We sell site equipment by catalogue to painting contractors and hire yards. They ask for a self-driving wall-spraying robot, a six-axis arm on a wheeled base, because wall painters are scarce and work on ladders is costly.

1. Volume is 100 a year. The build cost should stay under €45,000 each.
2. It sprays interior walls from 0.5 m to 4.0 m above the floor, with nobody on a ladder.
3. It sprays latex paint and thin putty airless, at up to 230 bar and at least 3.5 L/min, with 50 L on board. Tip guards have the usual 7/8-14 UNF thread.
4. The arm carries 10 kg. Its tool flange follows ISO 9409-1-50-4-M6, since we plan to sell other tools for it.
5. It passes doorways 800 mm wide, handles included. Without the arm, the body is at most 1.05 m long and 2.0 m high. Site hoists limit the whole machine to 700 kg.
6. It drives at 0.4 m/s or more, climbs 10° ramps, turns on the spot and moves sideways along a wall.
7. It works four hours on a charge, from a 48 V supply.
8. Dust and splashes are constant: IP54.
9. Other trades walk around it. It must stop for a person in its way, no single failure may let the arm drop, and every stop must take the pressure off the paint.
10. Hire yards have one fitter and hand tools. That person must be able to flush the paint system and exchange any arm joint without opening the joint.

**Design reasoning**

**What the wall asks of the machine**

The nozzle must cover 3.5 m of height from a body no taller than 2.0 m. The worst loads are the arm held level with 10 kg on it, the lift starting upward with that arm, and a 600 kg machine on a 10° ramp. I count the 4 kg spray head on top of the 10 kg, which is the harsher reading.

**Getting to 4.0 m**

The arm reaches 1,400 mm from shoulder to nozzle axis (700 + 586 + 114).

| Option | Result | Verdict |
|---|---|---|
| Arm fixed on top of a 2.0 m body | 2.0 + 0.19 + 1.4 = 3.59 m; lowest point 0.79 m | misses both ends |
| One moving section, 970 mm stroke in a 2.0 m body | 1.68 + 0.97 + 1.4 = 4.05 m | 50 mm to spare, with the arm almost straight |
| Two moving sections, 750 mm each | 1.68 + 1.5 + 1.4 = 4.58 m | chosen |

At 4.0 m the elbow is still bent. At 0.5 m the lowered arm reaches down in front of the base. With the wrist 0.3 m ahead of the shoulder, that asks √(0.3² + 1.07²) = 1.11 m of the 1.29 m between them.

**Moving along a wall**

Two driven wheels with castors would have to turn away from the wall and back for every strip. Four steered, driven wheels go sideways directly. Each wheel stands under its steering axis.

- Ramp: 600 × 9.81 × sin 10° × 0.115 / 4 = 29 N m per wheel, or 33 with 50 L of putty on board, against 54 rated.
- Steering at rest: about 1,470 N × 0.8 × 0.03 m = 35 N m, against 80 rated. The gearing is 40 × 75/20 = 150:1.
- Fork leg, 10 mm thick and 118 wide beside its cable slot: 1,470 N × 61 mm / 1,967 mm³ = 46 MPa. A 10° cross slope adds 255 N × 250 mm / 1,967 mm³ = 32 MPa. When two wheels carry the machine the sum doubles to 156 MPa, which suits S355.

The battery lies between the wheel pairs, where its 70 kg helps stability. With the arm level to one side, the tipping moment is about 350 N m. The weight resists with 600 × 9.81 × 0.2 = 1,177 N m if the mass centre is in the middle. Its true place is still to be worked out.

**What holds the lift up**

A 25 × 5 ball screw raises the stage, and two leaf chains over its sheave raise the carriage twice as far. A second screw would have to travel with the stage, with its own motor and cable.

Carriage, arm and load weigh about 105 kg and the stage 35 kg, so the screw carries (2 × 105 + 35) × 9.81 = 2.4 kN. The drive gives 2.39 N m × 1.5 × 2π / 0.005 m × 0.87 = 3.9 kN. The screw hangs from its upper bearings, so the load pulls it straight.

An 8 N m brake sits on the screw itself, which needs about 1.9 N m. A broken belt therefore drops nothing. If one chain breaks, the other carries 1.03 kN.

If the ball nut fails, a bronze safety nut on the same bracket takes the 2.4 kN in the screw's groove; without it the stage would fall. If the sheave's axle breaks, the sheave drops 2 mm into a cradle in the stage. Without that it would drop 17 mm, and the carriage 35, onto two bare edges. The cradle carries 2.1 kN at about 9 MPa at rest.

The level arm loads the carriage with about 450 N m. Over guide blocks 346 mm apart that is 1.3 kN per pair. The blocks between stage and column take more, about 2.1 kN per pair, because the screw pulls behind the chains.

**Six joints in three sizes**

One joint size would cut the number of different parts. But motor, brake and gear of the large joint weigh 4.95 kg against 0.88 kg for the small one. Three large wrists would add 12 kg × 9.81 × 1.3 m = 153 N m at the shoulder and push it past its peak torque.

| Joint | Asked, N m | Rated / peak |
|---|---|---|
| J1 | acceleration only on level ground | 280 / 430 |
| J2 | about 350 | 280 / 430 |
| J3 | about 145 | 140 / 215 |
| J4 | about 27 | 35 / 55 |
| J5 | about 20 | 35 / 55 |
| J6 | the head's small offset | 35 / 55 |

Every joint has a frameless motor, a strain wave gear with a crossed roller bearing, a spring brake and a hollow shaft. J2's rating follows from 3.8 N m × 101 × 0.75 = 288, held to 280. The 110 × 5 upper arm tube sees 430,000 / 41,400 = 10 MPa at peak, and about three times that beside a clip hole.

**Paint from hopper to nozzle**

The hopper holds about 60 L to the brim. At 230 bar and 4 L/min the pump delivers 1.5 kW, so it gets a 2 kW motor. The relief valve opens without power and returns paint to the hopper, so every stop takes the pressure off.

**Pieces and processes for 100 a year**

The cost aim rules out press tools for the body. Covers are laser-cut, bent and welded.

| Pieces | Material | Process and what it asks |
|---|---|---|
| Decks, bulkheads, shelf | S235 | laser, bend, weld; threads cut in the plate |
| Covers, doors, cabinets | DC01 | laser, bend; large radii rolled |
| Column, stage, carriage | 6063-T6 | extruded; rail and block seats milled |
| Head plate, nut bracket, sheave catch | 6061-T6 | milled from plate or block |
| Joint housings, elbow | A356 | sand-cast on cores, bearing seats machined |
| Output flanges, adapters, arm foot | 6061-T6 | turned |
| Steering gears, pinions | C45 | turned, hobbed, induction-hardened |
| Gear guards, 400 a year | ABS | injection-moulded, 1.5° draft |
| Vents, joint caps | PA12 | laser-sintered, no tool |
| Hopper, manifold | 304 | bent and welded; milled |

Motors, gearboxes, bearings, rails, ball screw, safety nut, pump, gun, battery and most controls are bought.

**Hose and cable over a moving mast**

Hose, cable cores and chains share the sheave at one pitch radius of 60 mm, so none of them slips. That is ten diameters for the 6 mm cores and above the hose's least radius of 40. Joint wiring runs through the hollow shafts. The paint hose stays outside the arm, in three bows.

**Building and servicing**

1. Weld the chassis and bolt on four complete wheel modules.
2. Fit tray, pump, manifold and hopper.
3. Build the mast aside and bolt it down.
4. Add cabinets and boxes.
5. Join the tested arm joints on the shelf, then bolt the shelf to the carriage.
6. Add head, battery, skirts and doors.

An arm joint is held by six radial screws at each end and parts at keyed plugs, and a pin in each socket fixes its angle. The suction hose comes out through the pump door. A three-way valve drains the hopper.

**Check against the brief**

| Need | Verdict |
|---|---|
| 1 Cost | not costed, so the parts list must be priced; covers without press tools, three joint sizes and bought drives serve it |
| 2 Height | met: 4.58 m at the top, 0.5 m within reach |
| 3 Paint | 50 L met; 230 bar and 4 L/min by the pump's rating, to be tested with putty once the pressure lost in the 6.4 mm hose bore is worked out; thread met |
| 4 Payload | flange met in bolt circle, pilot bore, pin and outside: its body is 82 mm across, so it is turned down to the 63 asked at its front; 10 kg missed on rated torque, and still to be tested. With the head counted in it and its centre at the flange, J2 stands just over its rated torque in the level pose. With 10 kg on top of the head, J2 and J3 exceed their ratings in the level pose and may hold it only briefly. J2 needs a rating above 350 N m and J3 above 145, to be worked out with the weight that they and the second brakes add |
| 5 Size | size met: 716 of 800 mm wide over the latches, 925 of 1,050 long, 1,780 of 2,000 high. Weight to be checked: about 600 kg with the hopper empty, to which the larger joints, the second brakes, the stage's catch and any bellows and covers will add. 50 L of putty adds 75 kg and leaves little in hand, so it goes on a hoist empty |
| 6 Driving | met by calculation: 0.5 m/s forward, held to 0.3 m/s sideways, ramp torque in hand, steering ±135°; whether the safety scanners stop it at the foot of a ramp is to be tested. Their plane meets a 10° ramp 80 / tan 10° = 454 mm past its foot, so a shorter field has to be worked out for ramps |
| 7 Four hours | to be tested; 48 × 173 = 8.3 kWh allows 2.1 kW on average. The pump alone takes 2 kW at full flow, so the share of time it may spray must be worked out |
| 8 IP54 | to be tested on arm, cabinets and boxes; missed at the mast and underside, which are open: they need bellows and covers, or the buyer's word, not yet given, that sealed devices are enough. The battery, motors, brakes, sensors and plugs left outside are bought with IP54 of their own, but cable openings from there into cabinets and boxes need sealed entries, to be worked out for each opening's bundle of cables |
| 9 Safety | scanners, safety edge and pressure relief to be tested; single failure missed: a failed belt, chain, ball nut or sheave axle is covered, a failed joint gear, joint brake, lift screw or upper screw bearing isn't. The stage needs a catch that grips the column when it falls. J2 to J5 each need a second brake on the gear's output, which shuts at every stop, without power, and when the output strays from its command. The joint's board works the first brake, so the second needs a control and an output sensor of its own |
| 10 Service | to be tested; the arm must be propped before J1, J2 or J3 comes off, and a wheeled prop, which carries the whole arm and lets one person draw it out of its sockets, comes with each machine |

Some further limits are still to be put to the buyer, as is 0.3 m/s sideways against the 0.4 asked for driving. The 400 mm track holds the base to 0.1 m/s with the mast up. The paint hose holds J5 and J6 to ±90°. With the shoulder leaning 37.5° forward, the elbow's axis stands at about 2.24 m, so the arm must be lowered before an ordinary doorway.

The larger J2 and J3, the second brakes, the stage's catch and the sealed cable entries are not yet in the model below, and all of them must be made before release. So must the bellows and covers, unless the buyer accepts sealed devices, and the wheeled prop, which isn't designed yet.

design.py (build123d, millimetres) builds the pieces and their assembly, and ends with product, the parts list, where each made piece names the folder of its shop programs. Its other words: bodies: what moves as one, the first standing still; joins: how the copies of a body hold; joints: a tree, each at 0 in the pose drawn; stops: copies that meet at the end of a range; couples: gears, screws, belts and cables; rolls: how it runs on the floor; cables: drawn only; order: each copy with the way it comes from, and how far; show: about six seconds of the product at work; along: threaded on before the wire is fixed; yearly: how many are made in a year; spec: the ratings, loads, sizes and flows of such a product; drives: what moves each axis; tools: tool points with their payload. Part 1 of 6:

FILE: design.py
"""Mobile wall-spraying robot: four steered wheels, a telescopic lift, a six-axis arm and an airless spray head."""

import math
from collections import defaultdict
from contextlib import contextmanager
from functools import cache
from types import SimpleNamespace

from build123d import *


# ---------------------------------------------------------------- sizes
# The front is -x, the side with the doors -y.
HALF_L, HALF_W, CORNER_R = 455, 340, 55
SHEET = 1.5  # covers
SKIRT_LOW, SKIRT_TOP = 90, 380
DECK_LOW, DECK_TOP = 407, 415
BAND_IN, BAND_T, BAND_R = 20, 4, 36
WAIST_IN, WAIST_T, WAIST_R = 52, 3, 40
TRAY_LOW, TRAY_TOP = 477, 480
BAY = 130  # half the length of the battery bay
BULKHEAD_T, BULKHEAD_LOW, BULKHEAD_LIP = 5, 102, 45
WHEEL_DECK_LOW, WHEEL_DECK_TOP = 330, 340
SKIRT_SCREW_X, SKIRT_SCREW_Z = 158, (170, 330)
BAND_PLUG = SimpleNamespace(x=150, z=393, hole=13)  # in the groove, beside the battery bay
POSTS = [(a * x, b * y) for x, y in ((210, 215), (370, 170)) for a in (-1, 1) for b in (-1, 1)]
TRAY_LIP, COVER_SCREW_Z = 24, 492
TRAY_TABS = ((-405, -190), (-168, 143), (165, 440))  # one for each cover
COVER_SCREW_X = ((-385, -210), (-140, 115), (190, 415))
END_SCREW_Y = 200
SCANNER_R, SCANNER_OUT, SCAN_Z = 40, 7, 426  # a scanner's axis stands outside both faces of the waist, so that it looks along them
SCANNER_X, SCANNER_Y = HALF_L - WAIST_IN + SCANNER_OUT, HALF_W - WAIST_IN + SCANNER_OUT
# A safety scanner hangs head down behind each side of the skirt and looks out under it; its crown lies below the scan plane
LOW_SCANNER = SimpleNamespace(d=80, h=86, head=56, crown=15, scan_z=80, screws=71, lug=14, lead=29, end=(400, 0), side=(152, 292))
SCANNER_SEAT = LOW_SCANNER.scan_z - LOW_SCANNER.crown + LOW_SCANNER.h
FLOOR_SENSORS, LEAD_HOLE, SIDE_LEAD_Y = [(414, y) for y in (-298, 298)], 24, 250
CHARGE_X, CHARGE_Z = 175, 448
BATTERY, BATTERY_Y, PLUG_ROOM = (222, 630, 255), 4, (76, 100, 45)  # 48 V 173 Ah, with a step for its plug behind the hatch
TOE_L, TOE_T, TONGUE_HALF = 16, 3, 60  # the battery's flange at the hatch and its tongue at the far end
SLIDE_X, SLIDE_W, SLIDE_T, SLIDE_SCREW_Y = 85, 30, 4, (-250, 0, 280)
EARTH_Z = 120

# Wheel modules
WHEEL_X, WHEEL_Y, TYRE_R, TYRE_W = 300, 200, 115, 100
RIM_R, RIM_WALL, RIM_WEB, RIM_PCD = 92, 8, 12, 70
FORK_T, FORK_HALF, FORK_LEG, FORK_TOP, FORK_PCD = 10, 65, 56, 260, 104
WHEEL_CABLE_D, FORK_SLOT, FORK_CLIP_Z = 8, (12, 225), 205  # the cable lies in a slot of the fork: its width and its lower end
GEAR_LOW, GUARD_H, GUARD_T, GUARD_EAR, GUARD_DRAFT = 266, 38, 2.5, 90, 1.5
MODULE, GEAR_TEETH, PINION_TEETH, FACE_WIDTH, BACKLASH = 2, 75, 20, 16, 0.15
PINION_OFF = MODULE * (GEAR_TEETH + PINION_TEETH) / 2
SLEW = SimpleNamespace(bore=55, split=85, d=120, width=15, inner_pcd=65, outer_pcd=105, screws=8, counterbore=5.4, seat=2)
PLATE_LOW, PLATE_TOP = 300, 310
SPRINGS = [(x, y) for x in (-80, 80) for y in (-100, 75)]
GEARBOX_PCD, GEARBOX_PILOT, GEARBOX_SHAFT = 52, 40, 14  # size 60 planetary gearbox

# Upper body
TOWER_FRONT, TOWER_REAR, MAST_HALF = -180, 155, 130
FRONT_BOX_TOP, FRONT_BOX_R = 727, 45
NEAR_TOP, FAR_TOP, ROOF_R, CABINET_R = 1480, 1780, 55, 6
REAR_BOX_TOP, REAR_BOX_R, REAR_TOP_T = 1220, 10, 2
SIDE_COVER = SimpleNamespace(front=-95, rear=72, out=228, top=1756)
HOOD_REAR, HOOD_TOP, HOOD_R, HOOD_SCREW_X = 260, 1742, 40, (180, 235)
STOP_BUTTON = (38, -266)
BUTTON_HOLE = 22.3  # IEC 60947-5-1 panel hole
DOOR_T, DOOR_GAP, DOOR_LAP, LATCH_IN, DOORWAY_R, GASKET_T = 2, 2, 14, 48, 8, 3
HINGE_IN = 60  # from a door's ends
PIVOT_OUT, PIVOT_IN, NECK_R, NECK_T, DOOR_SWING = 15.5, 8, 36, 6, 90  # the concealed hinge: its pin from the door's edge and from the wall's face
HINGE_OUT, HINGE_UP, LID_SWING = 5, 4.5, 110  # the lid's hinge
HOOK_NECK, HOOK_HEAD, HOOK_IN, REST_D = 6, 20, 27, 15  # a lift-off panel's hooks and rests
RECESS = SimpleNamespace(x=142, y=-82, w=228, h=78, depth=30, pitch=69)
VENT_T, MAT_T = 12, 5
# Louvred vents: width, height, screw pitches, air hole
VENTS = {"Exhaust vent": (220, 124, 196, 100, 0), "Inlet vent": (104, 106, 71.5, 71.5, 76), "Pump vent": (88, 88, 71.5, 71.5, 76), "Front vent": (156, 154, 105, 105, 115)}
FRONT_VENT = (-280, 589)
PUMP_FAN = (140, 600)  # y and z in the rear wall, at the pump's motor
BREATHER_AT, BREATHER_D = (340, 200), 14  # over the hopper
RIB_T, RIB_DEPTH, RIB_IN, RIB_END = 3, 45, 19, 80  # on edge behind both long sides of a cabinet's door
CABINET_SCREWS = [(x, z) for x in (45, 105) for z in (535, 1370)]  # into the column
WEAR_STRIP, WEAR_STRIP_X = (20, 1, 940), -152  # between a cabinet and the carriage
# Doors: how it hangs, a point in the middle of that edge, the way to the latch, the way out, width, length, the latch's place and turn, the turn that is upright, vents
DOORS = {
    "Cabinet door": SimpleNamespace(on="hinges", at=(-158, -HALF_W, 953), across=(1, 0, 0), out=(0, -1, 0), w=290, h=904, latch=(126, 0), upright=0, vents=[("Exhaust vent", 149, 366), ("Inlet vent", 142, 152)]),
    "Drive door": SimpleNamespace(on="hinges", at=(-158, HALF_W, 1103), across=(1, 0, 0), out=(0, 1, 0), w=290, h=1204, latch=(0, 180), upright=180, vents=[("Exhaust vent", 145, -480), ("Inlet vent", 145, 480)]),
    "Pump door": SimpleNamespace(on="hooks", at=(295, -HALF_W, 896), across=(0, 0, -1), out=(0, -1, 0), w=395, h=240, latch=(-45, 180), upright=90, vents=[("Pump vent", 60, -44.5), ("Pump vent", 60, 44.5)]),
    "Battery hatch": SimpleNamespace(on="hooks", at=(0, -HALF_W, 392), across=(0, 0, -1), out=(0, -1, 0), w=300, h=256, latch=(-35, 180), vents=[]),
    "Hopper lid": SimpleNamespace(on="lugs", at=(425, -230, REAR_BOX_TOP), across=(-1, 0, 0), out=(0, 0, 1), w=220, h=180, latch=None, vents=[]),
}
HANDLE_SPAN = 80

# Lift, inside its covers
STROKE, OVERRUN, RAIL_Y, GUIDE_H, BLOCK_L, BUFFER_H = 750, 10, 85, 36, 84, 15  # lowered, it is parked on its buffers
TRAVEL = STROKE + OVERRUN
RAIL_W, RAIL_LEDGE, BLOCK_W, BLOCK_LEDGE = 23, (6, 4), 70, (5, 3)  # the rail and the blocks at +y lie against milled ledges: width and height
BLOCK_HOLES = [(y, z) for y in (-28.5, 28.5) for z in (-22.5, 22.5)]  # size 25 flanged block
RAIL_PITCH, RAIL_H, RAIL_CAP = 60, 22, (11, 2.5)  # size 25 rail, and the cap of its counterbores
CARRIAGE_BACK, CARRIAGE_HALF, CARRIAGE_SKIRT, CHANNEL_HALF = -120, 128, -95, 50
STAGE_FRONT = CARRIAGE_BACK + GUIDE_H
STAGE_BACK, STAGE_HALF, STAGE_FACE, STAGE_WEBS, WALL, SEAT_WALL = -4, 120, 10, (44, 82), 6, 12
COLUMN_FACE, RECESS_HALF, COLUMN_WEB = STAGE_BACK + GUIDE_H, 35, 8
COLUMN_LOW, COLUMN_TOP, HEAD_TOP = 435, 1640, 1675
STAGE_LOW, STAGE_TOP = COLUMN_LOW + BUFFER_H, 1745
CARRIAGE_LOW, CARRIAGE_TOP, CAP_T = STAGE_LOW + 15, 1749, 3
COLUMN_RAIL, CARRIAGE_RAIL = 1200, 1260
STAGE_FOOT_T, STAGE_BUFFER_Y = 5, 66
STOP_BLOCK, STOP_BOLT_Z = (30, 22, 50), (12, 38)
STOP_Z = CARRIAGE_LOW + BUFFER_H + TRAVEL
REAR_BLOCKS = (STAGE_LOW + 45, COLUMN_TOP - 5 - TRAVEL - BLOCK_L / 2)
FRONT_BLOCKS = (STOP_Z + STOP_BLOCK[2] + 2 + BLOCK_L / 2, 1680)
DOWEL_D, DOWEL_L, COLUMN_DOWELS, BRACKET_DOWELS = 6, 16, [(38, y) for y in (-66, 66)], (-62, -18)
COLUMN_BOSSES = [(x, s * y) for x in (43, 144) for y in (46, 119) for s in (-1, 1)]
CARRIAGE_BOSSES = [(x, y) for x in (-174, -126) for y in (-60, 60)]
STAGE_BOSSES = [(x, y) for x in (STAGE_FRONT + 5, STAGE_BACK - 5) for y in (-85, 85)]
FOOT_HALF, FOOT_BOLTS = 165, [(x, y) for x in (-160, -10, 105) for y in (-148, 148)]
BUFFER_Y, TOP_BUFFERS = 109, [(20, y) for y in (-22, 22)]
EDGE = SimpleNamespace(w=25, half=116, h=67, foot=7, screw_y=100)  # the safety edge under the carriage
SHROUD = SimpleNamespace(x=-91, top=1230, foot_x=(-80, -25), foot_w=20, screw=(-30, 1200))  # between carriage and stage; the raised stage's foot stays inside it
SCREW_BRAKE = SimpleNamespace(d=87, h=40, pcd=72, bore=15, hub=28, key_w=5, key_top=9.5)  # under the mast's foot, with a DIN 6885 key
SCREW_X, SCREW_D, LEAD, JOURNAL, NUT_D, NUT_PCD, NUT_Z = 68, 25, 5, 20, 40, 51, 540
SAFETY_NUT = SimpleNamespace(half=24, h=30, room=12)  # on the nut bracket, with room for the ball nut's end
BRACKET_HALF, BRACKET_H, BRACKET_BOLTS = 32, 30, [(y, z) for y in (-20, 20) for z in (-55, -25)]
MOTOR_X, MOTOR_Z, MOTOR_PCD, MOTOR_PILOT = 208, 1667, 90, 70  # 80 mm servo flange
MOTOR_SLIDE = (-4, 1)  # the motor's slots, which tension the belt
THRUST_D, THRUST_W, RETAINER_PCD = 47, 28, 62  # pair of 7204
FLOAT_D, FLOAT_W = 47, 14  # NU204 at the screw's foot; its rollers let the column grow
SCREW_SEAL, FLINGER = (30, 5), (62, 3)  # under and over that bearing: diameter and width
PULLEY_Z, PULLEY_HUB = 1688, 17
# HTD 5M, 36 and 24 teeth, with DIN 6885 keys
SCREW_PULLEY, MOTOR_PULLEY = SimpleNamespace(r=28.1, bore=16, key_w=5, key_top=9.7), SimpleNamespace(r=18.5, bore=19, key_w=6, key_top=12)
SHEAVE_X, SHEAVE_Z, SHEAVE_R, SHEAVE_HALF, CHAIN_Y, CHAIN_D = (STAGE_FRONT + STAGE_BACK) / 2, 1672, 60, 42, 12, 10
SHIM_T, AXLE_PLAY = 1.5, 0.5
CATCH = SimpleNamespace(half=32, low=-12, lug=8, top=16, gap=2)  # under the sheave; heights from the notch's floor
ANCHOR_UP, ANCHOR_THREAD, ANCHOR_PIN = 40, 68, 24  # the nuts under the carriage take up this much chain, more than two pitches; they are set with the lift raised
BAR_FACE, BAR_Z, BAR_BOLTS = 6, NUT_Z + BRACKET_H + TRAVEL + BUFFER_H + 20, [(y, z) for y in (-41.5, 41.5) for z in (-10, 10)]
SWITCH_Z = (NUT_Z + 15, NUT_Z + BRACKET_H + STROKE)  # the upper sensor trips on the nut bracket's top edge, at the end of the stroke
ENTRY_Z, ENTRY_Y, ENTRY_HOLE, ARM_CABLE_Z, ARM_CABLE_HOLE = 1440, 19, 25, 1452, 25  # hose and cable enter the column above the nut's travel
SCREW_GUARD = SimpleNamespace(bore=30, d=36, fin=8, low=-30, top=50, shelf=-10, screws=(-22, 35))  # heights from the entry
HOSE_D, HOSE_BORE, HOSE_END, HOSE_BEND, ARM_CABLE_D = 12, 6.4, 45, 40, 14  # thermoplastic paint hose DN6 for 250 bar: its swaged ends and its least radius
# Over the sheave the arm's cable is single chain cores of 6 and 2.5 mm2 and a signal cable, bent at 10 diameters or more
THICK_CORE, THIN_CORE, SIGNAL_D = 6, 3.5, 6
TWIN_D, GROOVE_RIB, GROOVE_PLAY = HOSE_D + SIGNAL_D, 1.5, 0.5  # hose and signal cable share their clips
CLIP_Z, CLIP_OFF, CLIP_WALL = SimpleNamespace(feed=1250, rear=1545, front=720, riser=1100), 19, 2.5
CLIP_Y = SimpleNamespace(feed=25, rear=31, front=37)  # the lines behind the column, and at both ends of their run over the sheave
RISER_Y, LOOP_Z, UNION_AT = 38, (650, 580), (-153, -32)  # hose and cable hang in loops and rise in the carriage's open channel

# Shelf
SEAT_Z, SHELF_T, SHELF_RIM, SHELF_LOW, SHELF_FRONT, SHELF_CHAMFER = 1490, 15, 1440, 1255, -382, (55, 65)
GUSSET_T, GUSSET_DEPTH, RIB_Z = 20, 46, 1370
SHELF_BOLTS = [(y, z) for y in (-70, 70) for z in (1285, 1340, 1415)]

# Arm
ARM_X, FOOT_D, FOOT_H, FOOT_PCD, FOOT_NECK = -285, 190, 92, 170, 148
UPPER_ARM, FOREARM, ELBOW_OFFSET, ELBOW_NECK, FLANGE_L = 700, 586, 64, 95, 46
SHOULDER_LEAN, FOREARM_LEAN = 37.5, 2
UPPER_TUBE, FOREARM_TUBE = SimpleNamespace(d=110, wall=5, screw=5), SimpleNamespace(d=88, wall=4, screw=4)
TUBE_LAP, TUBE_SCREWS, CLIP_AT = 30, 4, (0.25, 0.84)
TOOL_PCD, TOOL_PILOT, TOOL_OUTSIDE, TOOL_STEP = 50, 31.5, 63, 6  # ISO 9409-1-50-4-M6; the step is the length of the turned-down front
LARGE = SimpleNamespace(
    size=32, d=150, length=197, cap=14, port_z=98, port_l=98, port_d=146, collar=3, blend=6,
    wall=5, cap_rim=35, spigot=130, spigot_l=16, radial=6, radial_l=16, seal_w=6, recess=111,
    gear_d=142, spline_d=110, pitch_d=82, outer_pcd=132, inner_pcd=100, bolt=5, bolts=12, outer_l=45, inner_l=35,
    spline_z=12, bearing_z=26, brim_z=49, can_z=53, land_z=59, land_end=72,
    can_d=104, stator_d=85, air_d=56, stator_z=68, stator_l=40, can_end=120, brake_z=129, brake_d=78, brake_l=20, standoff=26,
    bearing=("6808", 40, 52, 7), shaft_bore=33, tube=(30, 1.5), tube_seal=4, plug_l=14, pin=(3, 8), board_d=104, lead_x=-34, row=11.5,
    watts=800, ratio=100, ring_poles=36, lead=6, lead_hole=9, notch=15, lead_pad=3, grams=(900, 300, 650, 3100))
MEDIUM = SimpleNamespace(
    size=25, d=120, length=163, cap=12, port_z=82, port_l=75, port_d=114, collar=2.5, blend=5,
    wall=5, cap_rim=20, spigot=100, spigot_l=14, radial=5, radial_l=12, seal_w=5, recess=86,
    gear_d=110, spline_d=85, pitch_d=64, outer_pcd=102, inner_pcd=77, bolt=4, bolts=12, outer_l=35, inner_l=25,
    spline_z=10, bearing_z=20, brim_z=39, can_z=42, land_z=47, land_end=57,
    can_d=84, stator_d=70, air_d=46, stator_z=55, stator_l=36, can_end=95, brake_z=103, brake_d=62, brake_l=16, standoff=22,
    bearing=("6806", 30, 42, 7), shaft_bore=24, tube=(22, 1.5), tube_seal=4, plug_l=12, pin=(3, 8), board_d=86, lead_x=-27, row=11.5,
    watts=600, ratio=120, ring_poles=28, lead=4.6, lead_hole=7, notch=12, lead_pad=2.15, grams=(510, 185, 330, 1440))
SMALL = SimpleNamespace(
    size=17, d=86, length=118, cap=10, port_z=60, port_l=54, port_d=82, collar=2, blend=3,
    wall=4, cap_rim=10, spigot=72, spigot_l=10, radial=4, radial_l=10, seal_w=4, recess=61,
    gear_d=80, spline_d=60, pitch_d=44, outer_pcd=74, inner_pcd=54, bolt=3, bolts=12, outer_l=30, inner_l=20,
    spline_z=8, bearing_z=15, brim_z=31, can_z=33.5, land_z=37.5, land_end=46,
    can_d=62, stator_d=50, air_d=34, stator_z=45, stator_l=20, can_end=72, brake_z=80, brake_d=44, brake_l=11, standoff=18,
    bearing=("6804", 20, 32, 7), shaft_bore=15, tube=(13, 1), tube_seal=3, plug_l=8, pin=(2, 6), board_d=64, lead_x=-20, row=8.6,
    watts=150, ratio=100, ring_poles=22, lead=3, lead_hole=5.5, notch=10, lead_pad=1.15, grams=(140, 45, 110, 580))
for j in (LARGE, MEDIUM, SMALL):
    j.front, j.rear = j.collar + 0.5, j.length - j.cap
    j.radial_z = j.spigot_l / 2 + 0.5
    j.cap_pcd = j.d - 2 * j.wall - 4
    j.can_pcd = (j.can_d + j.stator_d) / 2
    j.front_seat, j.rear_seat = j.can_z + 2, j.can_end - 2
    j.lead_z = j.stator_z + j.stator_l - 1.5
    j.board_z = j.brake_z + 3 + j.standoff
    j.ring_z = j.board_z - 8.5
    j.tube_bore, j.board_bore = j.tube[0] - 2 * j.tube[1], j.tube[0] + 2
TUBE_Z, BUSH_UP, PIN_OUT = 3, 2, 2  # the cable tube's shoulder, its bush over the board, a clocking pin over its face
BUSH_GRIP, BUSH_PLAY = 0.08, 0.08  # on diameter: the board's grip closes the tube bush's bore, and the play is what is left
RING_H, RING_RIM = 6.8, 5  # both magnet rings end 0.7 under their chips; the width of the motor ring's raised rim
SUPPLY_PADS = SimpleNamespace(hole=3, pitch=7.2, inlet=(27, -0.5, 90), onward=(0, -27, 0))  # a wrist's supply cores are soldered into its board: x, y and turn of each pair
SEAL_RAMP = (0.6, 2)  # the lead-in in front of a seal's track: depth and length
BOARD_T, WAVE_H, GLAND = 1.6, 1.2, 1.55  # GLAND squeezes a 2 mm O-ring by 22%
SLIP, PRESS, BOND, SINK = 0.05, 0.03, 0.06, 0.4  # on diameter; a countersunk head lies SINK under a curved face
RING_FIT = 0.02  # a ball bearing's seat is so much under size (N7), or over if its ring slides in (G7)
BEARING_6004 = 42

# Spray head, in the frame of the tool flange: x up, z forward
HEAD_HALF, HEAD_L, HEAD_UP, HEAD_DOWN = 62, 185, 62, 123
TOOL_PLATE, TOOL_PLATE_T = (88, 2 * (HEAD_HALF - SHEET) - 0.1), 10
GUN_BOLTS, HEAD_SCREW_X = [(x, y) for x in (-18, 18) for y in (-36, 36)], (-28, 28)
GUN_PORT_Z, NOSE_END, PROBE = 110, 222, (44, -46)
GUN_HALF, FILTER_OUT, FITTING_GAP = 22, 12, 2  # the tip filter's hexagon stands out under the head
GUN_BOSS, SWIVEL_X, NOZZLE_BORE = 44, -20, 5.2  # the filter's boss under the gun, and the swivel in its side
GUN_FILTER = SimpleNamespace(thread=18, pitch=1.5, bowl=12, element=9, bore=6, seat=(6, 12))  # seat: from the gun's axis
HEAD_PLUG = (0, 168)  # a plugged thread in the near side
NODE, NODE_X, NODE_GROOVE = (16, 60, 40), -35, (10, 6)

# Paint supply
HOPPER_X, HOPPER_L, HOPPER_HALF, HOPPER_TOP, HOPPER_KNEE, HOPPER_LOW, HOPPER_FLAT = 307.5, 232, 320, 1216, 860, 770, 45
HOPPER_END_T, HOPPER_FOOT, HOPPER_RIM, HOPPER_SCREW, BRACE_LEG = 2, 22, 20, (129.5, 250), 40
HOPPER_PORTS = {"Return tail": (55, -25), "Level switch": (-75, 0)}
SUCTION_D, SUCTION_WALL, SPIGOT_L = 32, 4, 30
OUTLET_L, VALVE_D, VALVE_H, VALVE_Z, VALVE_BORE, VALVE_BALL, VALVE_TAIL = 24, 56, 60, 720, 25, 44, 62
VALVE_NECK, VALVE_SWING, STEM_D = 80, (-90, 90), 12  # the long neck brings the lever out past the pump's crank case
DRAIN_X, DRAIN_Y, DRAIN_BORE = -46, 30, 15  # the drain port's return bend
PUMP_MOUNTS, PUMP_MOUNT_H = [(x, y) for x in (-85, 85) for y in (-50, 190)], 20
MANIFOLD_AT, MANIFOLD, MANIFOLD_BOLTS = (HOPPER_X, -280), (80, 60, 50), [(-32, 20), (32, -20)]
UNION_L, FLATS_L, SEAL_T = 12, 10, 1.5  # an M14 x 1.5 stud, a fitting's hexagon, a bonded seal
# Fittings: the body's diameter and length, the size across its flats, its bore, and whether a hose screws onto it
FITTINGS = {"Hose nipple": (22, 14, 19, 8, True), "Return tail": (22, 14, 19, 6, True), "Line filter": (54, 128, 24, 8, True), "Pressure sensor": (24, 55, 19, 3, False),
            "Priming valve": (40, 62, 24, 6, False), "Level switch": (22, 40, 19, 0, False), "Gun swivel": (22, 52, 19, 6, True),
            "Tip filter": (26, HEAD_DOWN + FILTER_OUT - GUN_BOSS - SEAL_T, 17, GUN_FILTER.bowl, False)}

# Electrics
PANEL_X, PANEL_Z, PANEL_H, PANEL_CROWN, PANEL_HALF, PANEL_RISE, PANEL_T = -14, 950, 780, 102, 128, 15, 2
PANEL_HOLE_X, PANEL_HOLE_Y = 119, (-340, 340)
RAILS, DIN_L = ((-1, 110), (-1, -60), (1, -200)), 190  # side and height
# Units on the two backplates: width, height, depth and places
UNITS = {"Computer": ((190, 140, 60), [(0, 290)]), "Contactor": ((55, 60, 65), [(x, -200) for x in (-70, -13, 44)]), "Precharge resistor": ((25, 60, 20), [(85, -200)]),
         "Main fuse": ((40, 70, 35), [(-72, -320)]), "Isolator": ((70, 70, 70), [(-10, -320)]), "Charge fuse": ((40, 70, 35), [(60, -320)])}
DRIVES = {"Wheel servo drive": ((44, 150, 110), [(x, 220) for x in (-72, -24, 24, 72)]), "Lift servo drive": ((60, 160, 120), [(-60, -40)]), "Pump drive": ((100, 160, 120), [(40, -40)]),
          "Tilt sensor": ((50, 50, 28), [(-60, -320)])}
# Modules on the DIN rails: width, rail and place
DIN_MODULES = {"Safety relay": (45, 0, -72), "Network switch": (30, 0, -33.5), "IO module": (70, 0, 17.5), "Radio": (40, 0, 73.5),
               "Converter": (60, 1, -64), "Branch fuses": (36, 1, -15), "Breakers": (54, 1, 31), "Terminals": (36, 1, 77), "Drive breakers": (144, 2, 0)}
CONTROLLER_AT, CONTROLLER = (-310, 0), (180, 245, 90)

# ISO metric threads; M12 and M14 are the fine threads of switches and fluid ports
PITCH = {3: 0.5, 4: 0.7, 5: 0.8, 6: 1, 8: 1.25, 10: 1.5, 12: 1, 14: 1.5}
CLEARANCE = {3: 3.4, 4: 4.5, 5: 5.5, 6: 6.6, 8: 9, 10: 11}
CLINCH = {3: (4.2, 6.3, 1.5), 4: (5.4, 7.9, 2), 5: (6.4, 8.7, 2), 6: (8.7, 11, 4)}  # self-clinching nuts: hole, body and height
CAP_HEAD = {3: 5.5, 4: 7, 5: 8.5, 6: 10, 8: 13, 10: 16}

# ---------------------------------------------------------------- features
X, Y, Z = Vector(1, 0, 0), Vector(0, 1, 0), Vector(0, 0, 1)
CUT = Mode.SUBTRACT
ON_BASE = (Align.CENTER, Align.CENTER, Align.MIN)


def polar(radius, angle):
    return radius * math.cos(math.radians(angle)), radius * math.sin(math.radians(angle))


def at(x, y, z, way=Z, across=None):
    """A place whose z looks along way: out of a face, for holes and screws."""
    return Location(Plane((x, y, z), x_dir=across, z_dir=way))


def bolt_circle(d, count, z, way=Z, start=0):
    return [at(*polar(d / 2, start + k * 360 / count), z, way) for k in range(count)]


def all_round(d, count, z, start):
    """Places that look outward from a cylinder about z."""
    return [at(*polar(d / 2, a), z, polar(1, a), polar(1, a + 90)) for a in (start + k * 360 / count for k in range(count))]


def within(frame, places):
    return [frame * place for place in places]


def sunk_by(places, depth):
    return [place * Pos(0, 0, -depth) for place in places]


def outline(corners):
    """A sketch through corners (u, v); a third number rounds the corner, or chamfers it if negative."""
    points, runs = [Vector(c[0], c[1]) for c in corners], []
    for k, (p, corner) in enumerate(zip(points, corners)):
        size = corner[2] if len(corner) > 2 else 0
        a, b = (points[k - 1] - p).normalized(), (points[(k + 1) % len(points)] - p).normalized()
        half = math.radians(a.get_angle(b)) / 2
        leg = size / math.tan(half) if size > 0 else -size
        runs.append((p + a * leg, p + (a + b).normalized() * (size / math.sin(half) - size) if size > 0 else None, p + b * leg))
    with BuildSketch() as sketch:
        with BuildLine():
            for (start, middle, end), following in zip(runs, runs[1:] + runs[:1]):
                if middle is not None:
                    ThreePointArc(start, middle, end)
                elif (end - start).length > 1e-6:
                    Line(start, end)
                if (following[0] - end).length > 1e-6:
                    Line(end, following[0])
        make_face()
    return sketch.sketch


def oblong(u0, u1, v0, v1, r=0):
    return outline([(u0, v0, r), (u1, v0, r), (u1, v1, r), (u0, v1, r)])


def wrapped(r0, r1, span):
    """The outline round two circles, the second one span along x."""
    angle = math.degrees(math.acos((r0 - r1) / span))
    a, b, c, d = (Vector(x, 0) + polar(r, s * angle) for x, r, s in ((0, r0, 1), (0, r0, -1), (span, r1, -1), (span, r1, 1)))
    return Face(Wire([Edge.make_three_point_arc(a, (-r0, 0), b), Edge.make_line(b, c), Edge.make_three_point_arc(c, (span + r1, 0), d), Edge.make_line(d, a)]))


def mirrored(half):
    """The corners of one half, followed by their mirror image about v = 0."""
    return [*half, *((c[0], -c[1], *c[2:]) for c in reversed(half))]


def strip(path, t):
    """The section of a bent sheet: path is one face, with its radii, and the metal lies to its left."""
    points, other = [Vector(c[0], c[1]) for c in path], []
    ways = [(b - a).normalized() for a, b in zip(points, points[1:])]
    for p, corner, a, b in zip(points, path, [ways[0], *ways], [*ways, ways[-1]]):
        q = p + Z.cross(a + b) * (t / (1 + a.dot(b)))
        other.append((q.X, q.Y, corner[2] - math.copysign(t, a.cross(b).Z)) if len(corner) > 2 else (q.X, q.Y))
    return outline([*path, *reversed(other)])


def pad(sketch, axis, start, end, mode=Mode.ADD):
    """Extrudes a sketch drawn in (y, z), (x, z) or (x, y) along X, Y or Z."""
    plane = Plane.YZ if axis is X else Plane.XZ if axis is Y else Plane.XY
    extrude(Location(axis * start) * plane.location * sketch, end - start, dir=axis, mode=mode)


def block(x0, x1, y0, y1, z0, z1, r=0, mode=Mode.ADD):
    pad(oblong(x0, x1, y0, y1, r), Z, z0, z1, mode)


def turned(profile, mode=Mode.ADD):
    """Revolves corners (radius, z) about z."""
    revolve(Plane.XZ * outline(profile), Axis.Z, mode=mode)


def ring(inner, outer, z0, z1, edge=0):
    turned([(inner / 2, z0, -edge * bool(inner)), (outer / 2, z0, -edge), (outer / 2, z1, -edge), (inner / 2, z1, -edge * bool(inner))])


def studs(places, d, length, mode=Mode.ADD):
    with Locations(*places):
        Cylinder(d / 2, length, align=ON_BASE, mode=mode)


def holes(places, d, depth):
    studs(sunk_by(places, depth), d, depth, CUT)


def cut_with(places, profile):
    tool = Solid.revolve((Plane.XZ * outline(profile)).face(), 360, Axis.Z)
    with Locations(*places):
        add(tool, mode=CUT)


def tapped(places, d, depth):
    """Blind threads, with the tap drill's run-out and point."""
    r, floor = (d - PITCH[d]) / 2, depth + 2 * PITCH[d]
    cut_with(places, [(0, 0), (d / 2, 0), (d / 2, -depth), (r, -depth), (r, -floor), (0, -floor - r / math.tan(math.radians(59)))])


def reamed(places, d, depth):
    """Blind holes for dowels, with the drill's point."""
    cut_with(places, [(0, 0), (d / 2, 0), (d / 2, -depth), (0, -depth - 0.3 * d)])


def hexagon(across_flats, z0, z1):
    pad(outline([polar(across_flats / math.sqrt(3), a) for a in range(0, 360, 60)]), Z, z0, z1)


def countersunk(places, d, depth, sink=0):
    """Holes for ISO 10642 heads."""
    r, rim = CLEARANCE[d] / 2, 1.12 * d + sink
    cut_with(places, [(0, 0), (rim, 0), (r, r - rim), (r, -depth), (0, -depth)])


def pan(x0, x1, y0, y1, t, r, lips):
    """A sheet on z = 0 with upturned lips (side, from, to, height); r is their outer radius."""
    sides = {lip[0] for lip in lips}
    block(x0 + r * ("-x" in sides), x1 - r * ("+x" in sides), y0 + r * ("-y" in sides), y1 - r * ("+y" in sides), 0, t)
    for side, start, end, height in lips:
        edge = {"-x": x0, "+x": x1, "-y": y0, "+y": y1}[side]
        path = [(edge - r - t, 0), (edge, 0, r), (edge, height)] if "+" in side else [(edge, height), (edge, 0, r), (edge + r + t, 0)]
        pad(strip(path, t), Y if "x" in side else X, start, end)


def sector(radius, start, end):
    return outline([(0, 0), *(polar(radius, start + (end - start) * k / 4) for k in range(5))])


def gear_outline(teeth, bore):
    """A rim with involute teeth of 20 degrees, the first centred on +x."""
    pitch_r, alpha = MODULE * teeth / 2, math.radians(20)
    base, root, tip = pitch_r * math.cos(alpha), pitch_r - 1.25 * MODULE, pitch_r + MODULE
    involute = lambda a: math.tan(a) - a
    half = lambda r: math.degrees((math.pi * MODULE / 2 - BACKLASH) / (2 * pitch_r) + involute(alpha) - involute(math.acos(min(base / r, 1))))
    radii, edges = [root + (tip - root) * k / 6 for k in range(7)], []
    for a in (k * 360 / teeth for k in range(teeth)):
        rising, falling = ([Vector(*polar(r, a + s * half(r))) for r in radii] for s in (-1, 1))
        edges += [Edge.make_spline(rising), Edge.make_three_point_arc(rising[-1], polar(tip, a), falling[-1]), Edge.make_spline(falling[::-1]),
                  Edge.make_three_point_arc(falling[0], polar(root, a + 180 / teeth), polar(root, a + 360 / teeth - half(root)))]
    return Face(Wire(edges), [Wire.make_circle(bore / 2)])


# ---------------------------------------------------------------- chassis
# Each wheel module: its place, and its turn, which brings the steering motor inboard
MODULES = [(x, y, 0 if y > 0 else 180) for x in (-WHEEL_X, WHEEL_X) for y in (-WHEEL_Y, WHEEL_Y)]
SCANNERS = [(-SCANNER_X, -SCANNER_Y), (SCANNER_X, SCANNER_Y)]
CHARGE_SCREWS = [at(CHARGE_X + dx, WAIST_IN - HALF_W, CHARGE_Z - DECK_TOP, -Y) for dx in (-36, 36)]


# The rear half's safety scanners, and where their leads pass the wheel deck and the deck; the front half is the same, turned round
ENDS, LOW_SCANNERS = (Location(), Rot(0, 0, 180)), (Pos(*LOW_SCANNER.end) * Rot(0, 0, 180), Pos(*LOW_SCANNER.side))
LOW_LEADS = [(LOW_SCANNER.end[0] - LOW_SCANNER.lead, LOW_SCANNER.end[1]), (LOW_SCANNER.side[0] + LOW_SCANNER.lead, LOW_SCANNER.side[1])]
DECK_LEADS = [LOW_LEADS[0], (LOW_LEADS[1][0], SIDE_LEAD_Y)]
BRAKE_LEAD = (-30, 222)


def anchor_ways(z):
    """Room for the chain anchors' ends as the chains are taken up."""
    return [at(SHEAVE_X - SHEAVE_R, y, z) for y in (-CHAIN_Y, CHAIN_Y)]


def steering_ways(modules, z, depth):
    """Room for the steering motors and the wheel cables."""
    holes([at(x, y - math.copysign(PINION_OFF, y), z) for x, y, _ in modules], 96, depth)
    holes([at(x, y, z) for x, y, _ in modules], 44, depth)


@cache
def make_deck():
    t = DECK_TOP - DECK_LOW
    with BuildPart() as deck:
        block(-HALF_L, HALF_L, -HALF_W, HALF_W, 0, t, CORNER_R)
        steering_ways(MODULES, t, t)
        holes([at(x, y, t) for x, y in FOOT_BOLTS], 8, t)  # M8 for the mast
        block(-50, 50, -275, -200, 0, t, 15, CUT)  # battery leads
        holes([at(SCREW_X, 0, t)], SCREW_BRAKE.d + 9, t)
        holes([at(*BRAKE_LEAD, t), *anchor_ways(t)], 16, t)
        holes([end * at(x, y, t) for end in ENDS for x, y in DECK_LEADS], LEAD_HOLE, t)
        block(TOWER_FRONT - 4, TOWER_FRONT + EDGE.w + 4, -EDGE.half - 4, EDGE.half + 4, 0, t, 4, CUT)  # the parked safety edge
    return deck.part


def band_plugs(z0):
    return [at(BAND_PLUG.x, s * (HALF_W - BAND_IN), BAND_PLUG.z - z0, Y * s) for s in (-1, 1)]


@cache
def make_band():
    x, y = HALF_L - BAND_IN, HALF_W - BAND_IN
    with BuildPart() as band:
        pad(strip([(BAY + BULKHEAD_T, -y), (x, -y, BAND_R), (x, y, BAND_R), (BAY + BULKHEAD_T, y)], BAND_T), Z, 0, DECK_LOW - WHEEL_DECK_TOP)
        holes(band_plugs(WHEEL_DECK_TOP), BAND_PLUG.hole, BAND_T)
    return band.part


@cache
def make_wheel_deck():
    t, x, y = WHEEL_DECK_TOP - WHEEL_DECK_LOW, HALF_L - BAND_IN, HALF_W - BAND_IN
    with BuildPart() as deck:
        pad(outline(mirrored([(BAY + BULKHEAD_T, -y), (x, -y, BAND_R)])), Z, 0, t)
        steering_ways(MODULES[2:], t, t)
        holes([Pos(mx, my, t) * Rot(0, 0, turn) * Pos(u, v) for mx, my, turn in MODULES[2:] for u, v in SPRINGS], 10, t)
        holes([at(x, y, t) for x, y in LOW_LEADS], LEAD_HOLE, t)
        holes([at(x, y, t) for x, y in FLOOR_SENSORS], 12, t)
    return deck.part


@cache
def make_bulkhead():
    y, r = HALF_W - SHEET, 2 * BULKHEAD_T
    with BuildPart() as bulkhead:
        pad(strip([(BULKHEAD_LIP, y), (0, y, r), (0, -y, r), (BULKHEAD_LIP, -y)], BULKHEAD_T), Z, 0, SKIRT_TOP - 4 - BULKHEAD_LOW)
        block(0, BULKHEAD_T, BAND_IN - HALF_W, HALF_W - BAND_IN, 0, DECK_LOW - BULKHEAD_LOW)
        holes([at(SKIRT_SCREW_X - BAY, s * y, z - BULKHEAD_LOW, Y * s) for s in (-1, 1) for z in SKIRT_SCREW_Z], 5, BULKHEAD_T)
        holes([at(BULKHEAD_T, 0, EARTH_Z - BULKHEAD_LOW, X)], 6, BULKHEAD_T)  # earth screw
        pad(oblong(LOW_SCANNER.side[1] - LOW_SCANNER.d / 2 - 3, y + 20, -20, SCANNER_SEAT + 3 - BULKHEAD_LOW, 5), X, -1, BULKHEAD_LIP + 1, CUT)  # room for a safety scanner
    return bulkhead.part


BAY_FLOOR = BULKHEAD_LOW + BULKHEAD_T
BATTERY_FRAME = Pos(0, BATTERY_Y, BAY_FLOOR + SLIDE_T)
BATTERY_FRONT, BATTERY_BACK = BATTERY_Y - BATTERY[1] / 2, BATTERY_Y + BATTERY[1] / 2


def toe_screws(z, xs=(-SLIDE_X, SLIDE_X)):
    return [at(x, BATTERY_FRONT - TOE_L / 2, z) for x in xs]


def slide_screws(z, xs=(-SLIDE_X, SLIDE_X)):
    return [at(x, y, z) for x in xs for y in SLIDE_SCREW_Y]


@cache
def make_battery_floor():
    with BuildPart() as floor:
        block(-BAY, BAY, SHEET - HALF_W, HALF_W - SHEET, 0, BULKHEAD_T)
        block(14 - BAY, BAY - 14, -HALF_W - 5, 10 - HALF_W, 0, BULKHEAD_T, 3, CUT)  # room for the hatch's cam and rests
        holes([end * at(*LOW_SCANNER.side, BULKHEAD_T) for end in ENDS], LOW_SCANNER.d + 6, BULKHEAD_T)
        holes(toe_screws(BULKHEAD_T), 6, BULKHEAD_T)
        holes(slide_screws(BULKHEAD_T), 4, BULKHEAD_T)
    return floor.part


@cache
def make_battery_slide():
    with BuildPart() as slide:
        block(-SLIDE_W / 2, SLIDE_W / 2, BATTERY_FRONT - TOE_L, BATTERY_BACK - 6, 0, SLIDE_T, 3)
        holes(toe_screws(SLIDE_T, [0]), CLEARANCE[6], SLIDE_T)
        countersunk(slide_screws(SLIDE_T, [0]), 4, SLIDE_T, SINK)
    return slide.part


@cache
def make_battery_stop():  # ends the battery's way in, and centres and holds down its tongue
    with BuildPart() as stop:
        pad(outline([(-110, 0), (110, 0), (110, 35, 8), (-110, 35, 8)]), Y, 0, BULKHEAD_T)
        pad(oblong(-TONGUE_HALF - 0.5, TONGUE_HALF + 0.5, -5, SLIDE_T + TOE_T + 0.6, 1), Y, 0, BULKHEAD_T, CUT)
    return stop.part


def door_frame(name):
    door = DOORS[name]
    return at(*door.at, door.out, door.across)


def doorway(name, origin):
    """The opening behind a door, in a piece whose origin stands there."""
    door = DOORS[name]
    frame = Location(Vector(origin) * -1) * door_frame(name)
    extrude(frame * oblong(DOOR_LAP, door.w - DOOR_LAP, DOOR_LAP - door.h / 2, door.h / 2 - DOOR_LAP, DOORWAY_R), 3, dir=Vector(door.out) * -1, mode=CUT)


@cache
def make_bay_panel(opening):
    with BuildPart() as panel:
        pad(oblong(-BAY, BAY, 0, DECK_LOW - SKIRT_LOW), Y, -HALF_W, SHEET - HALF_W)
        if opening:
            doorway("Battery hatch", (0, 0, SKIRT_LOW))
    return panel.part


def skirt_screws(z0):
    return [at(SKIRT_SCREW_X, s * HALF_W, z - z0, Y * s) for s in (-1, 1) for z in SKIRT_SCREW_Z]


def u_path(end, x, y, r):
    return [(end, -y), (x, -y, r), (x, y, r), (end, y)]


@cache
def make_skirt():
    with BuildPart() as skirt:
        pad(strip(u_path(BAY + 2, HALF_L, HALF_W, CORNER_R), SHEET), Z, 0, SKIRT_TOP - SHEET - SKIRT_LOW)
        holes(skirt_screws(SKIRT_LOW), CLEARANCE[5], SHEET)
    return skirt.part


@cache
def make_skirt_ledge():
    with BuildPart() as ledge:
        pad(strip(u_path(BAY + BULKHEAD_T + 2, HALF_L, HALF_W, CORNER_R), BAND_IN - 0.5), Z, 0, SHEET)
    return ledge.part


@cache
def make_waist(socket):
    x, y, clear = HALF_L - WAIST_IN, HALF_W - WAIST_IN, SCANNER_R + 1
    with BuildPart() as waist:
        pad(strip([(clear - SCANNER_X, -y), (x, -y, WAIST_R), (x, SCANNER_Y - clear)], WAIST_T), Z, 0, TRAY_LOW - DECK_TOP)
        if socket:
            pad(oblong(CHARGE_X - 22, CHARGE_X + 22, CHARGE_Z - DECK_TOP - 10, CHARGE_Z - DECK_TOP + 10, 3), Y, -y, WAIST_T - y, CUT)
            holes(CHARGE_SCREWS, CLINCH[4][0], WAIST_T)
    return waist.part


@cache
def make_post():
    h = TRAY_LOW - DECK_TOP
    with BuildPart() as post:
        ring(0, 24, 0, h)
        tapped([at(0, 0, h)], 8, 16)
    return post.part


def side_screws(cover, sides, z0, inset=0):
    return [at(x, s * (HALF_W - inset), COVER_SCREW_Z - z0, Y * s) for s in sides for x in COVER_SCREW_X[cover]]


def end_screws(end, z0, inset=0):
    return [at(end * (HALF_L - inset), y, COVER_SCREW_Z - z0, X * end) for y in (-END_SCREW_Y, END_SCREW_Y)]


def scanner_screws(z):
    return [Pos(x, y) * place for x, y in SCANNERS for place in bolt_circle(50, 3, z)]


def hopper_screws(z):
    return [at(HOPPER_X + a * HOPPER_SCREW[0], b * HOPPER_SCREW[1], z) for a in (-1, 1) for b in (-1, 1)]


def ears(size, z=0):
    """The two screws of a unit with mounting ears."""
    return [at(0, s * (size[1] / 2 + 8), z) for s in (-1, 1)]


def tray_threads():
    """The tray's clinch nuts, by their size."""
    t = TRAY_TOP - TRAY_LOW
    return {4: within(Pos(*CONTROLLER_AT), ears(CONTROLLER, t)),
            5: [*(p for cover in range(3) for p in side_screws(cover, (-1, 1), TRAY_LOW, SHEET)), *end_screws(-1, TRAY_LOW, SHEET), *end_screws(1, TRAY_LOW, SHEET)],
            6: [*hopper_screws(t), *(at(HOPPER_X + u, v, t) for u, v in PUMP_MOUNTS), *(at(MANIFOLD_AT[0] + u, MANIFOLD_AT[1] + v, t) for u, v in MANIFOLD_BOLTS)]}


@cache
def make_tray():
    t, x, y, end = TRAY_TOP - TRAY_LOW, HALF_L - SHEET, HALF_W - SHEET, 285
    with BuildPart() as tray:
        pan(-x, x, -y, y, t, 2 * t, [*((side, *tab, TRAY_LIP) for side in ("-y", "+y") for tab in TRAY_TABS), ("-x", -end, end, TRAY_LIP), ("+x", -end, end, TRAY_LIP)])
        for s in (-1, 1):
            pad(outline([(-x, s * y), (-x, s * (y - 36)), (36 - x, s * y)]), Z, 0, t, CUT)  # clears the front box's round corners
            block(-70, 40, s * 245 - 35, s * 245 + 35, 0, t, 15, CUT)  # cable way into a cabinet
        block(TOWER_FRONT - 4, TOWER_REAR + 4, -FOOT_HALF - 3, FOOT_HALF + 3, 0, t, 3, CUT)
        block(TOWER_REAR, 200, -110, 110, 0, t, 3, CUT)  # cables of pump and lift
        block(-265, -215, -200, -140, 0, t, 10, CUT)  # cables of the arm controller
        holes([at(u, v, t) for u, v in POSTS], CLEARANCE[8], t)
        countersunk(scanner_screws(t), 4, t)
        for d, places in tray_threads().items():
            holes(places, CLINCH[d][0], t)
    return tray.part


BATTERY_SOCKET = at(0, PLUG_ROOM[1] - BATTERY[1] / 2, BATTERY[2] - 26, -Y, X)


def plug_nose():
    return outline([(-23, -10, 2), (23, -10, 2), (23, 10, -6), (-23, 10, 2)])  # one corner is its key

@cache
def make_battery():
    length, width, height = BATTERY
    with BuildPart() as battery:
        block(-length / 2 + 5, length / 2 - 5, -width / 2, width / 2, 0, height, 8)
        block(-length / 2, length / 2, -width / 2, width / 2, height - 40, height - 34, 8)  # lid seam
        block(-PLUG_ROOM[0] / 2, PLUG_ROOM[0] / 2, -width / 2, PLUG_ROOM[1] - width / 2, height - PLUG_ROOM[2], height, mode=CUT)
        extrude(BATTERY_SOCKET * plug_nose(), 20, dir=Y, mode=CUT)
        pad(oblong(-50, 50, 170, 195, 5), Y, -width / 2 - 10, -width / 2)  # grip
        block(-100, 100, -width / 2 - TOE_L, 10 - width / 2, 0, TOE_T, 3)
        pad(outline([(s * TONGUE_HALF, width / 2 + y, edge) for s, y, edge in ((-1, -10, 0), (1, -10, 0), (1, TOE_L, -10), (-1, TOE_L, -10))]), Z, 0, TOE_T)
        holes(within(Pos(0, -BATTERY_Y), toe_screws(TOE_T)), CLEARANCE[6], TOE_T)
    return battery.part


@cache
def make_battery_plug():  # its contacts are shrouded
    with BuildPart() as plug:
        pad(plug_nose(), Z, -20, 0)
        block(-27, 27, -14, 14, 0, 60, 3)
        pad(strip([(27, 60), (27, 92, 12), (-27, 92, 12), (-27, 60)], 8), Y, -6, 6)  # handle
    return plug.part


@cache
def make_scanner():  # maps the room over 270 degrees, along both sides of its corner
    r, window = SCANNER_R, SCAN_Z - TRAY_LOW
    with BuildPart() as scanner:
        turned([(0, 0), (r, 0), (r, window + 5), (r - 0.5, window + 5), (r - 0.5, window - 5), (r, window - 5), (r, -59, -2), (0, -59)])
        holes(bolt_circle(50, 3, 0), 4, 10)
    return scanner.part


def low_scanner_screws(z, way=Z):
    return [at(0, s * LOW_SCANNER.screws / 2, z, way) for s in (-1, 1)]


@cache
def make_safety_scanner():  # hangs from z = 0; the cone is its window
    s = LOW_SCANNER
    neck = 2 * s.crown - s.h
    with BuildPart() as scanner:
        turned([(0, 0), (s.d / 2, 0, -1), (s.d / 2, neck, -4), (s.head / 2 + 3, neck), (s.head / 2 - 3, -s.h, 2), (0, -s.h)])
        holes(low_scanner_screws(0), CLEARANCE[4], s.lug)
        with Locations(*(Pos(0, side * s.d / 2, neck - 1) for side in (-1, 1))):
            Box(9, s.d - s.screws + 8, -s.lug - neck + 1, align=ON_BASE, mode=CUT)  # the screws go in from below
    return scanner.part


@cache
def make_scanner_bracket():
    back, half, ear = BAY + BULKHEAD_T - LOW_SCANNER.side[0], 28, 5.5
    with BuildPart() as bracket:
        pad(strip([(back, WHEEL_DECK_LOW - SCANNER_SEAT), (back, 0, 2 * BULKHEAD_T), (LOW_SCANNER.lead - 9, 0)], BULKHEAD_T), Y, -half, half)
        block(-ear, ear, -LOW_SCANNER.screws / 2 - ear, LOW_SCANNER.screws / 2 + ear, 0, BULKHEAD_T, 3)
        holes(low_scanner_screws(BULKHEAD_T), 4, BULKHEAD_T)
    return bracket.part


@cache
def make_charge_socket():
    with BuildPart() as socket:
        block(-44, 44, -14, 14, 0, 3, 4)
        block(-28, 28, -13, 13, 3, 20, 3)
        block(-21, 21, -9, 9, -30, 0, 3)
        holes([at(x, 0, 3) for x in (-36, 36)], CLEARANCE[4], 3)
    return socket.part


# ---------------------------------------------------------------- wheel module
SLEW_LOW = PLATE_LOW + SLEW.seat - SLEW.width
GEARBOX_SCREWS = within(Pos(0, -PINION_OFF), bolt_circle(GEARBOX_PCD, 4, 0, -Z, 45))
AXLE = at(0, 0, TYRE_R, Y, X)  # z runs from the wheel's middle toward the fork
DRIVE_SCREWS = bolt_circle(FORK_PCD, 4, FORK_LEG + FORK_T, Z, 45)
WHEEL_SCREWS = bolt_circle(RIM_PCD, 5, -TYRE_W / 2, -Z, -90)
HUB_FACE = RIM_WEB - TYRE_W / 2
GUARD_SCREWS = [at(*polar(GUARD_EAR, a), 0, -Z) for a in (0, 90, 180)]


def slew_screws(outer, z):
    return bolt_circle(SLEW.outer_pcd if outer else SLEW.inner_pcd, SLEW.screws, z, -Z, 180 / SLEW.screws)


def module_plate_blank():
    t = PLATE_TOP - PLATE_LOW
    with BuildPart() as blank:
        block(-105, 105, -140, 100, 0, t, 25)
        holes([at(0, 0, t)], SLEW.split + 3, t)
        holes([at(0, -PINION_OFF, t)], GEARBOX_PILOT - 3, t)
        holes([at(x, y, t) for x, y in SPRINGS], CLEARANCE[10], t)
    return blank.part


@cache
def make_module_plate():  # the seats of the ring and the gearbox fix the gears' centre distance
    t, r, blank = PLATE_TOP - PLATE_LOW, (SLEW.d + SLIP) / 2, module_plate_blank()
    with BuildPart() as plate:
        add(blank)
        cut_with([at(0, 0, 0, -Z)], [(0, 0), (r + 0.5, 0), (r, -0.5), (r, -SLEW.seat), (0, -SLEW.seat)])
        holes([at(0, -PINION_OFF, t)], GEARBOX_PILOT + SLIP, t)
        holes(GEARBOX_SCREWS, CLEARANCE[5], t)
        holes(slew_screws(True, 0), 5, t)
        holes(GUARD_SCREWS, 4, t)
    return plate.part


def raceway(d, z, play):
    """The V of a crossed roller bearing's track."""
    return [(d / 2 + play, z - 2), (d / 2 + play + 2, z), (d / 2 + play, z + 2)]


@cache
def make_slew_ring(outer):
    r, w = SLEW.split / 2, SLEW.width
    with BuildPart() as bearing:
        if outer:
            turned([(r + 0.05, 0), *raceway(SLEW.split, w / 2, 0.05), (r + 0.05, w), (SLEW.d / 2, w, -0.6), (SLEW.d / 2, 0, -0.6)])
            holes(slew_screws(True, 0), CLEARANCE[5], w)
            holes(slew_screws(True, 0), 9.5, SLEW.counterbore)
        else:
            turned([(r, 0), *raceway(SLEW.split, w / 2, 0), (r, w), (SLEW.bore / 2, w, -0.6), (SLEW.bore / 2, 0, -0.6)])
            holes(slew_screws(False, 0), 5, w)
    return bearing.part


def steering_gear_blank():
    low, seat, tip, pilot = FORK_TOP - GEAR_LOW, SLEW_LOW - GEAR_LOW, MODULE * (GEAR_TEETH + 2) / 2, (SLEW.bore - SLIP) / 2
    return [(20, low, -1), (40, low, -0.5), (40, 0), (tip, 0), (tip, FACE_WIDTH), (40, FACE_WIDTH), (40, seat), (pilot, seat), (pilot, seat + 5, -0.5), (20, seat + 5, -1)]


@cache
def make_steering_gear():
    with BuildPart() as gear:
        turned([(min(r, 50), *rest) for r, *rest in steering_gear_blank()])
        holes(slew_screws(False, FORK_TOP - GEAR_LOW), CLEARANCE[5], SLEW_LOW - FORK_TOP)
        pad(gear_outline(GEAR_TEETH, 90), Z, 0, FACE_WIDTH)
    return gear.part


PINION_L, KEY_W, KEY_TOP = 30, 5, GEARBOX_SHAFT / 2 + 2  # DIN 6885 key 5 x 5


def pinion_blank():
    tip, bore = MODULE * (PINION_TEETH + 2) / 2, GEARBOX_SHAFT / 2
    return [(bore, 0, -0.5), (tip, 0), (tip, FACE_WIDTH), (16, FACE_WIDTH), (16, PINION_L, -0.5), (bore, PINION_L, -0.5)]


def keyway(width, top, z0, z1):
    block(0, top + 0.3, -width / 2, width / 2, z0, z1, mode=CUT)


def key(width, top, z0, z1):  # a loose parallel key, drawn as one with its shaft
    block(0, top, 0.02 - width / 2, width / 2 - 0.02, z0, z1)


@cache
def make_pinion():
    with BuildPart() as pinion:
        turned([(min(r, 17), *rest) for r, *rest in pinion_blank()])
        keyway(KEY_W, KEY_TOP, 0, PINION_L)
        holes([at(16, 0, 23, X)], 4, 8)  # set screw on the key
        pad(gear_outline(PINION_TEETH, 30), Z, 0, FACE_WIDTH)
    return pinion.part


def guard_room(wall):
    """The drafted room round both gears, grown by a wall."""
    gear_r, pinion_r = MODULE * (GEAR_TEETH + 2) / 2 + 3, GEARBOX_PCD / 2 + 7
    with BuildPart() as room:
        extrude(Pos(0, 0, GUARD_T - wall) * Rot(0, 0, -90) * wrapped(gear_r + wall, pinion_r + wall, PINION_OFF), GUARD_H - GUARD_T + wall, dir=Z, taper=-GUARD_DRAFT)
        fillet(room.edges().group_by(Axis.Z)[0], 1.2 + wall)
        if wall:
            studs(within(Pos(0, 0, GUARD_H), GUARD_SCREWS), 20, wall)
    return room.part


@cache
def make_gear_guard():  # keeps fingers and plaster out of the steering gears
    outside, inside = guard_room(GUARD_T), guard_room(0)
    with BuildPart() as guard:
        add(outside)
        add(inside, mode=CUT)
        holes([at(0, 0, GUARD_T)], 84, GUARD_T)
        holes(within(Pos(0, 0, GUARD_H - GUARD_T), GUARD_SCREWS), CLEARANCE[4], GUARD_T)
    return guard.part


@cache
def make_steering_motor():
    with BuildPart() as motor:
        ring(0, 60, 0, 62, 1)
        ring(0, GEARBOX_PILOT, -3, 0)
        block(-30, 30, -30, 30, 62, 135, 7)
        ring(0, 56, 135, 152, 2)  # encoder
        holes(bolt_circle(GEARBOX_PCD, 4, 0, -Z, 45), 5, 10)
        holes([at(0, 0, -3, -Z)], 17.1, 30)
    return motor.part


@cache
def make_steering_shaft():
    tip = GEAR_LOW + 1 - PLATE_TOP
    with BuildPart() as shaft:
        turned([(0, tip), (GEARBOX_SHAFT / 2 - 0.01, tip, -0.5), (GEARBOX_SHAFT / 2 - 0.01, tip + PINION_L), (8.5, tip + PINION_L), (8.5, 26.9), (0, 26.9)])
        key(KEY_W, KEY_TOP, tip + 2, tip + PINION_L - 2)
    return shaft.part


FORK_CLIP = at(-CLIP_OFF, FORK_LEG + FORK_T, FORK_CLIP_Z, Y, X)


@cache
def make_fork():
    out, low = FORK_LEG + FORK_T, TYRE_R - FORK_HALF
    with BuildPart() as fork:
        pad(strip([(out, low), (out, FORK_TOP, 25), (-50, FORK_TOP)], FORK_T), X, -FORK_HALF, FORK_HALF)
        pad(outline([(-FORK_HALF, low, FORK_HALF), (FORK_HALF, low, FORK_HALF), (FORK_HALF, FORK_TOP), (-FORK_HALF, FORK_TOP)]), Y, -60, out, Mode.INTERSECT)
        holes([at(0, 0, FORK_TOP)], 40, FORK_T)
        holes(slew_screws(False, FORK_TOP - FORK_T), CLEARANCE[5], FORK_T)
        holes([AXLE * at(0, 0, out)], 80.5, FORK_T)
        holes(within(AXLE, DRIVE_SCREWS), CLEARANCE[8], FORK_T)
        pad(oblong(-FORK_SLOT[0] / 2, FORK_SLOT[0] / 2, FORK_SLOT[1], FORK_TOP + 20, 5), Y, 0, out, CUT)
        holes([FORK_CLIP], 5, FORK_T)
    return fork.part


@cache
def make_cable_cover():  # under the fork; keeps the wheel's cable up in its slot
    with BuildPart() as cover:
        ring(0, SLEW.inner_pcd + 20, 0, SHEET)
        holes(slew_screws(False, 0), CLEARANCE[5], SHEET)
    return cover.part


@cache
def make_wheel_drive():
    front = HUB_FACE + 17
    with BuildPart() as drive:
        turned([(30.05, front), (55, front, -2), (55, FORK_LEG - 18), (60, FORK_LEG - 18), (60, FORK_LEG), (40, FORK_LEG), (40, 112, -3), (0, 112), (0, front + 30), (30.05, front + 30)])
        holes(bolt_circle(FORK_PCD, 4, FORK_LEG, Z, 45), 8, 16)
    return drive.part


@cache
def make_wheel_hub():
    with BuildPart() as hub:
        turned([(0, HUB_FACE - 5), (20 - SLIP / 2, HUB_FACE - 5, -0.5), (20 - SLIP / 2, HUB_FACE), (46, HUB_FACE, -1), (46, HUB_FACE + 16), (30, HUB_FACE + 16), (30, HUB_FACE + 46.9), (0, HUB_FACE + 46.9)])
        holes(sunk_by(WHEEL_SCREWS, RIM_WEB), 8, 16)
    return hub.part


@cache
def make_rim():
    half = TYRE_W / 2
    with BuildPart() as rim:
        turned([(20, -half, -0.5), (RIM_R, -half, -1), (RIM_R, half, -1), (RIM_R - RIM_WALL, half, -1), (RIM_R - RIM_WALL, HUB_FACE, -4), (20, HUB_FACE, -0.5)])
        countersunk(WHEEL_SCREWS, 8, RIM_WEB)
    return rim.part


@cache
def make_tyre():
    half, inner = TYRE_W / 2, RIM_R + BOND / 2
    with BuildPart() as tyre:
        turned([(inner, -half), (TYRE_R, -half, 10), (TYRE_R, half, 10), (inner, half)])
    return tyre.part


@cache
def make_mount(d, height, thread, stud, socket=0, top_stud=0):
    """A rubber buffer on z = 0 with its stud down; its top plate may have a thread or a second stud."""
    with BuildPart() as mount:
        turned([(0, -stud), (thread / 2, -stud, -0.5), (thread / 2, 0), (d / 2, 0), (d / 2, height, -1), (0, height)])
        if socket:
            holes([at(0, 0, height)], thread, socket)
        if top_stud:
            studs([at(0, 0, height)], thread, top_stud)
    return mount.part


# ---------------------------------------------------------------- lift
def rail_screws(length):
    """The holes of a rail that starts 5 above its member's end."""
    return [5 + RAIL_PITCH * (k + 0.5) for k in range(length // RAIL_PITCH)]


def ledge(x, way, y, size):
    """The section of a ledge on the face at x, from the side at y that it offers; a negative width runs toward the middle."""
    return oblong(*sorted((x - way, x + way * size[1])), *sorted((y, y + size[0])))


RAIL_EDGE, BLOCK_EDGE = RAIL_Y + RAIL_W / 2, RAIL_Y - BLOCK_W / 2
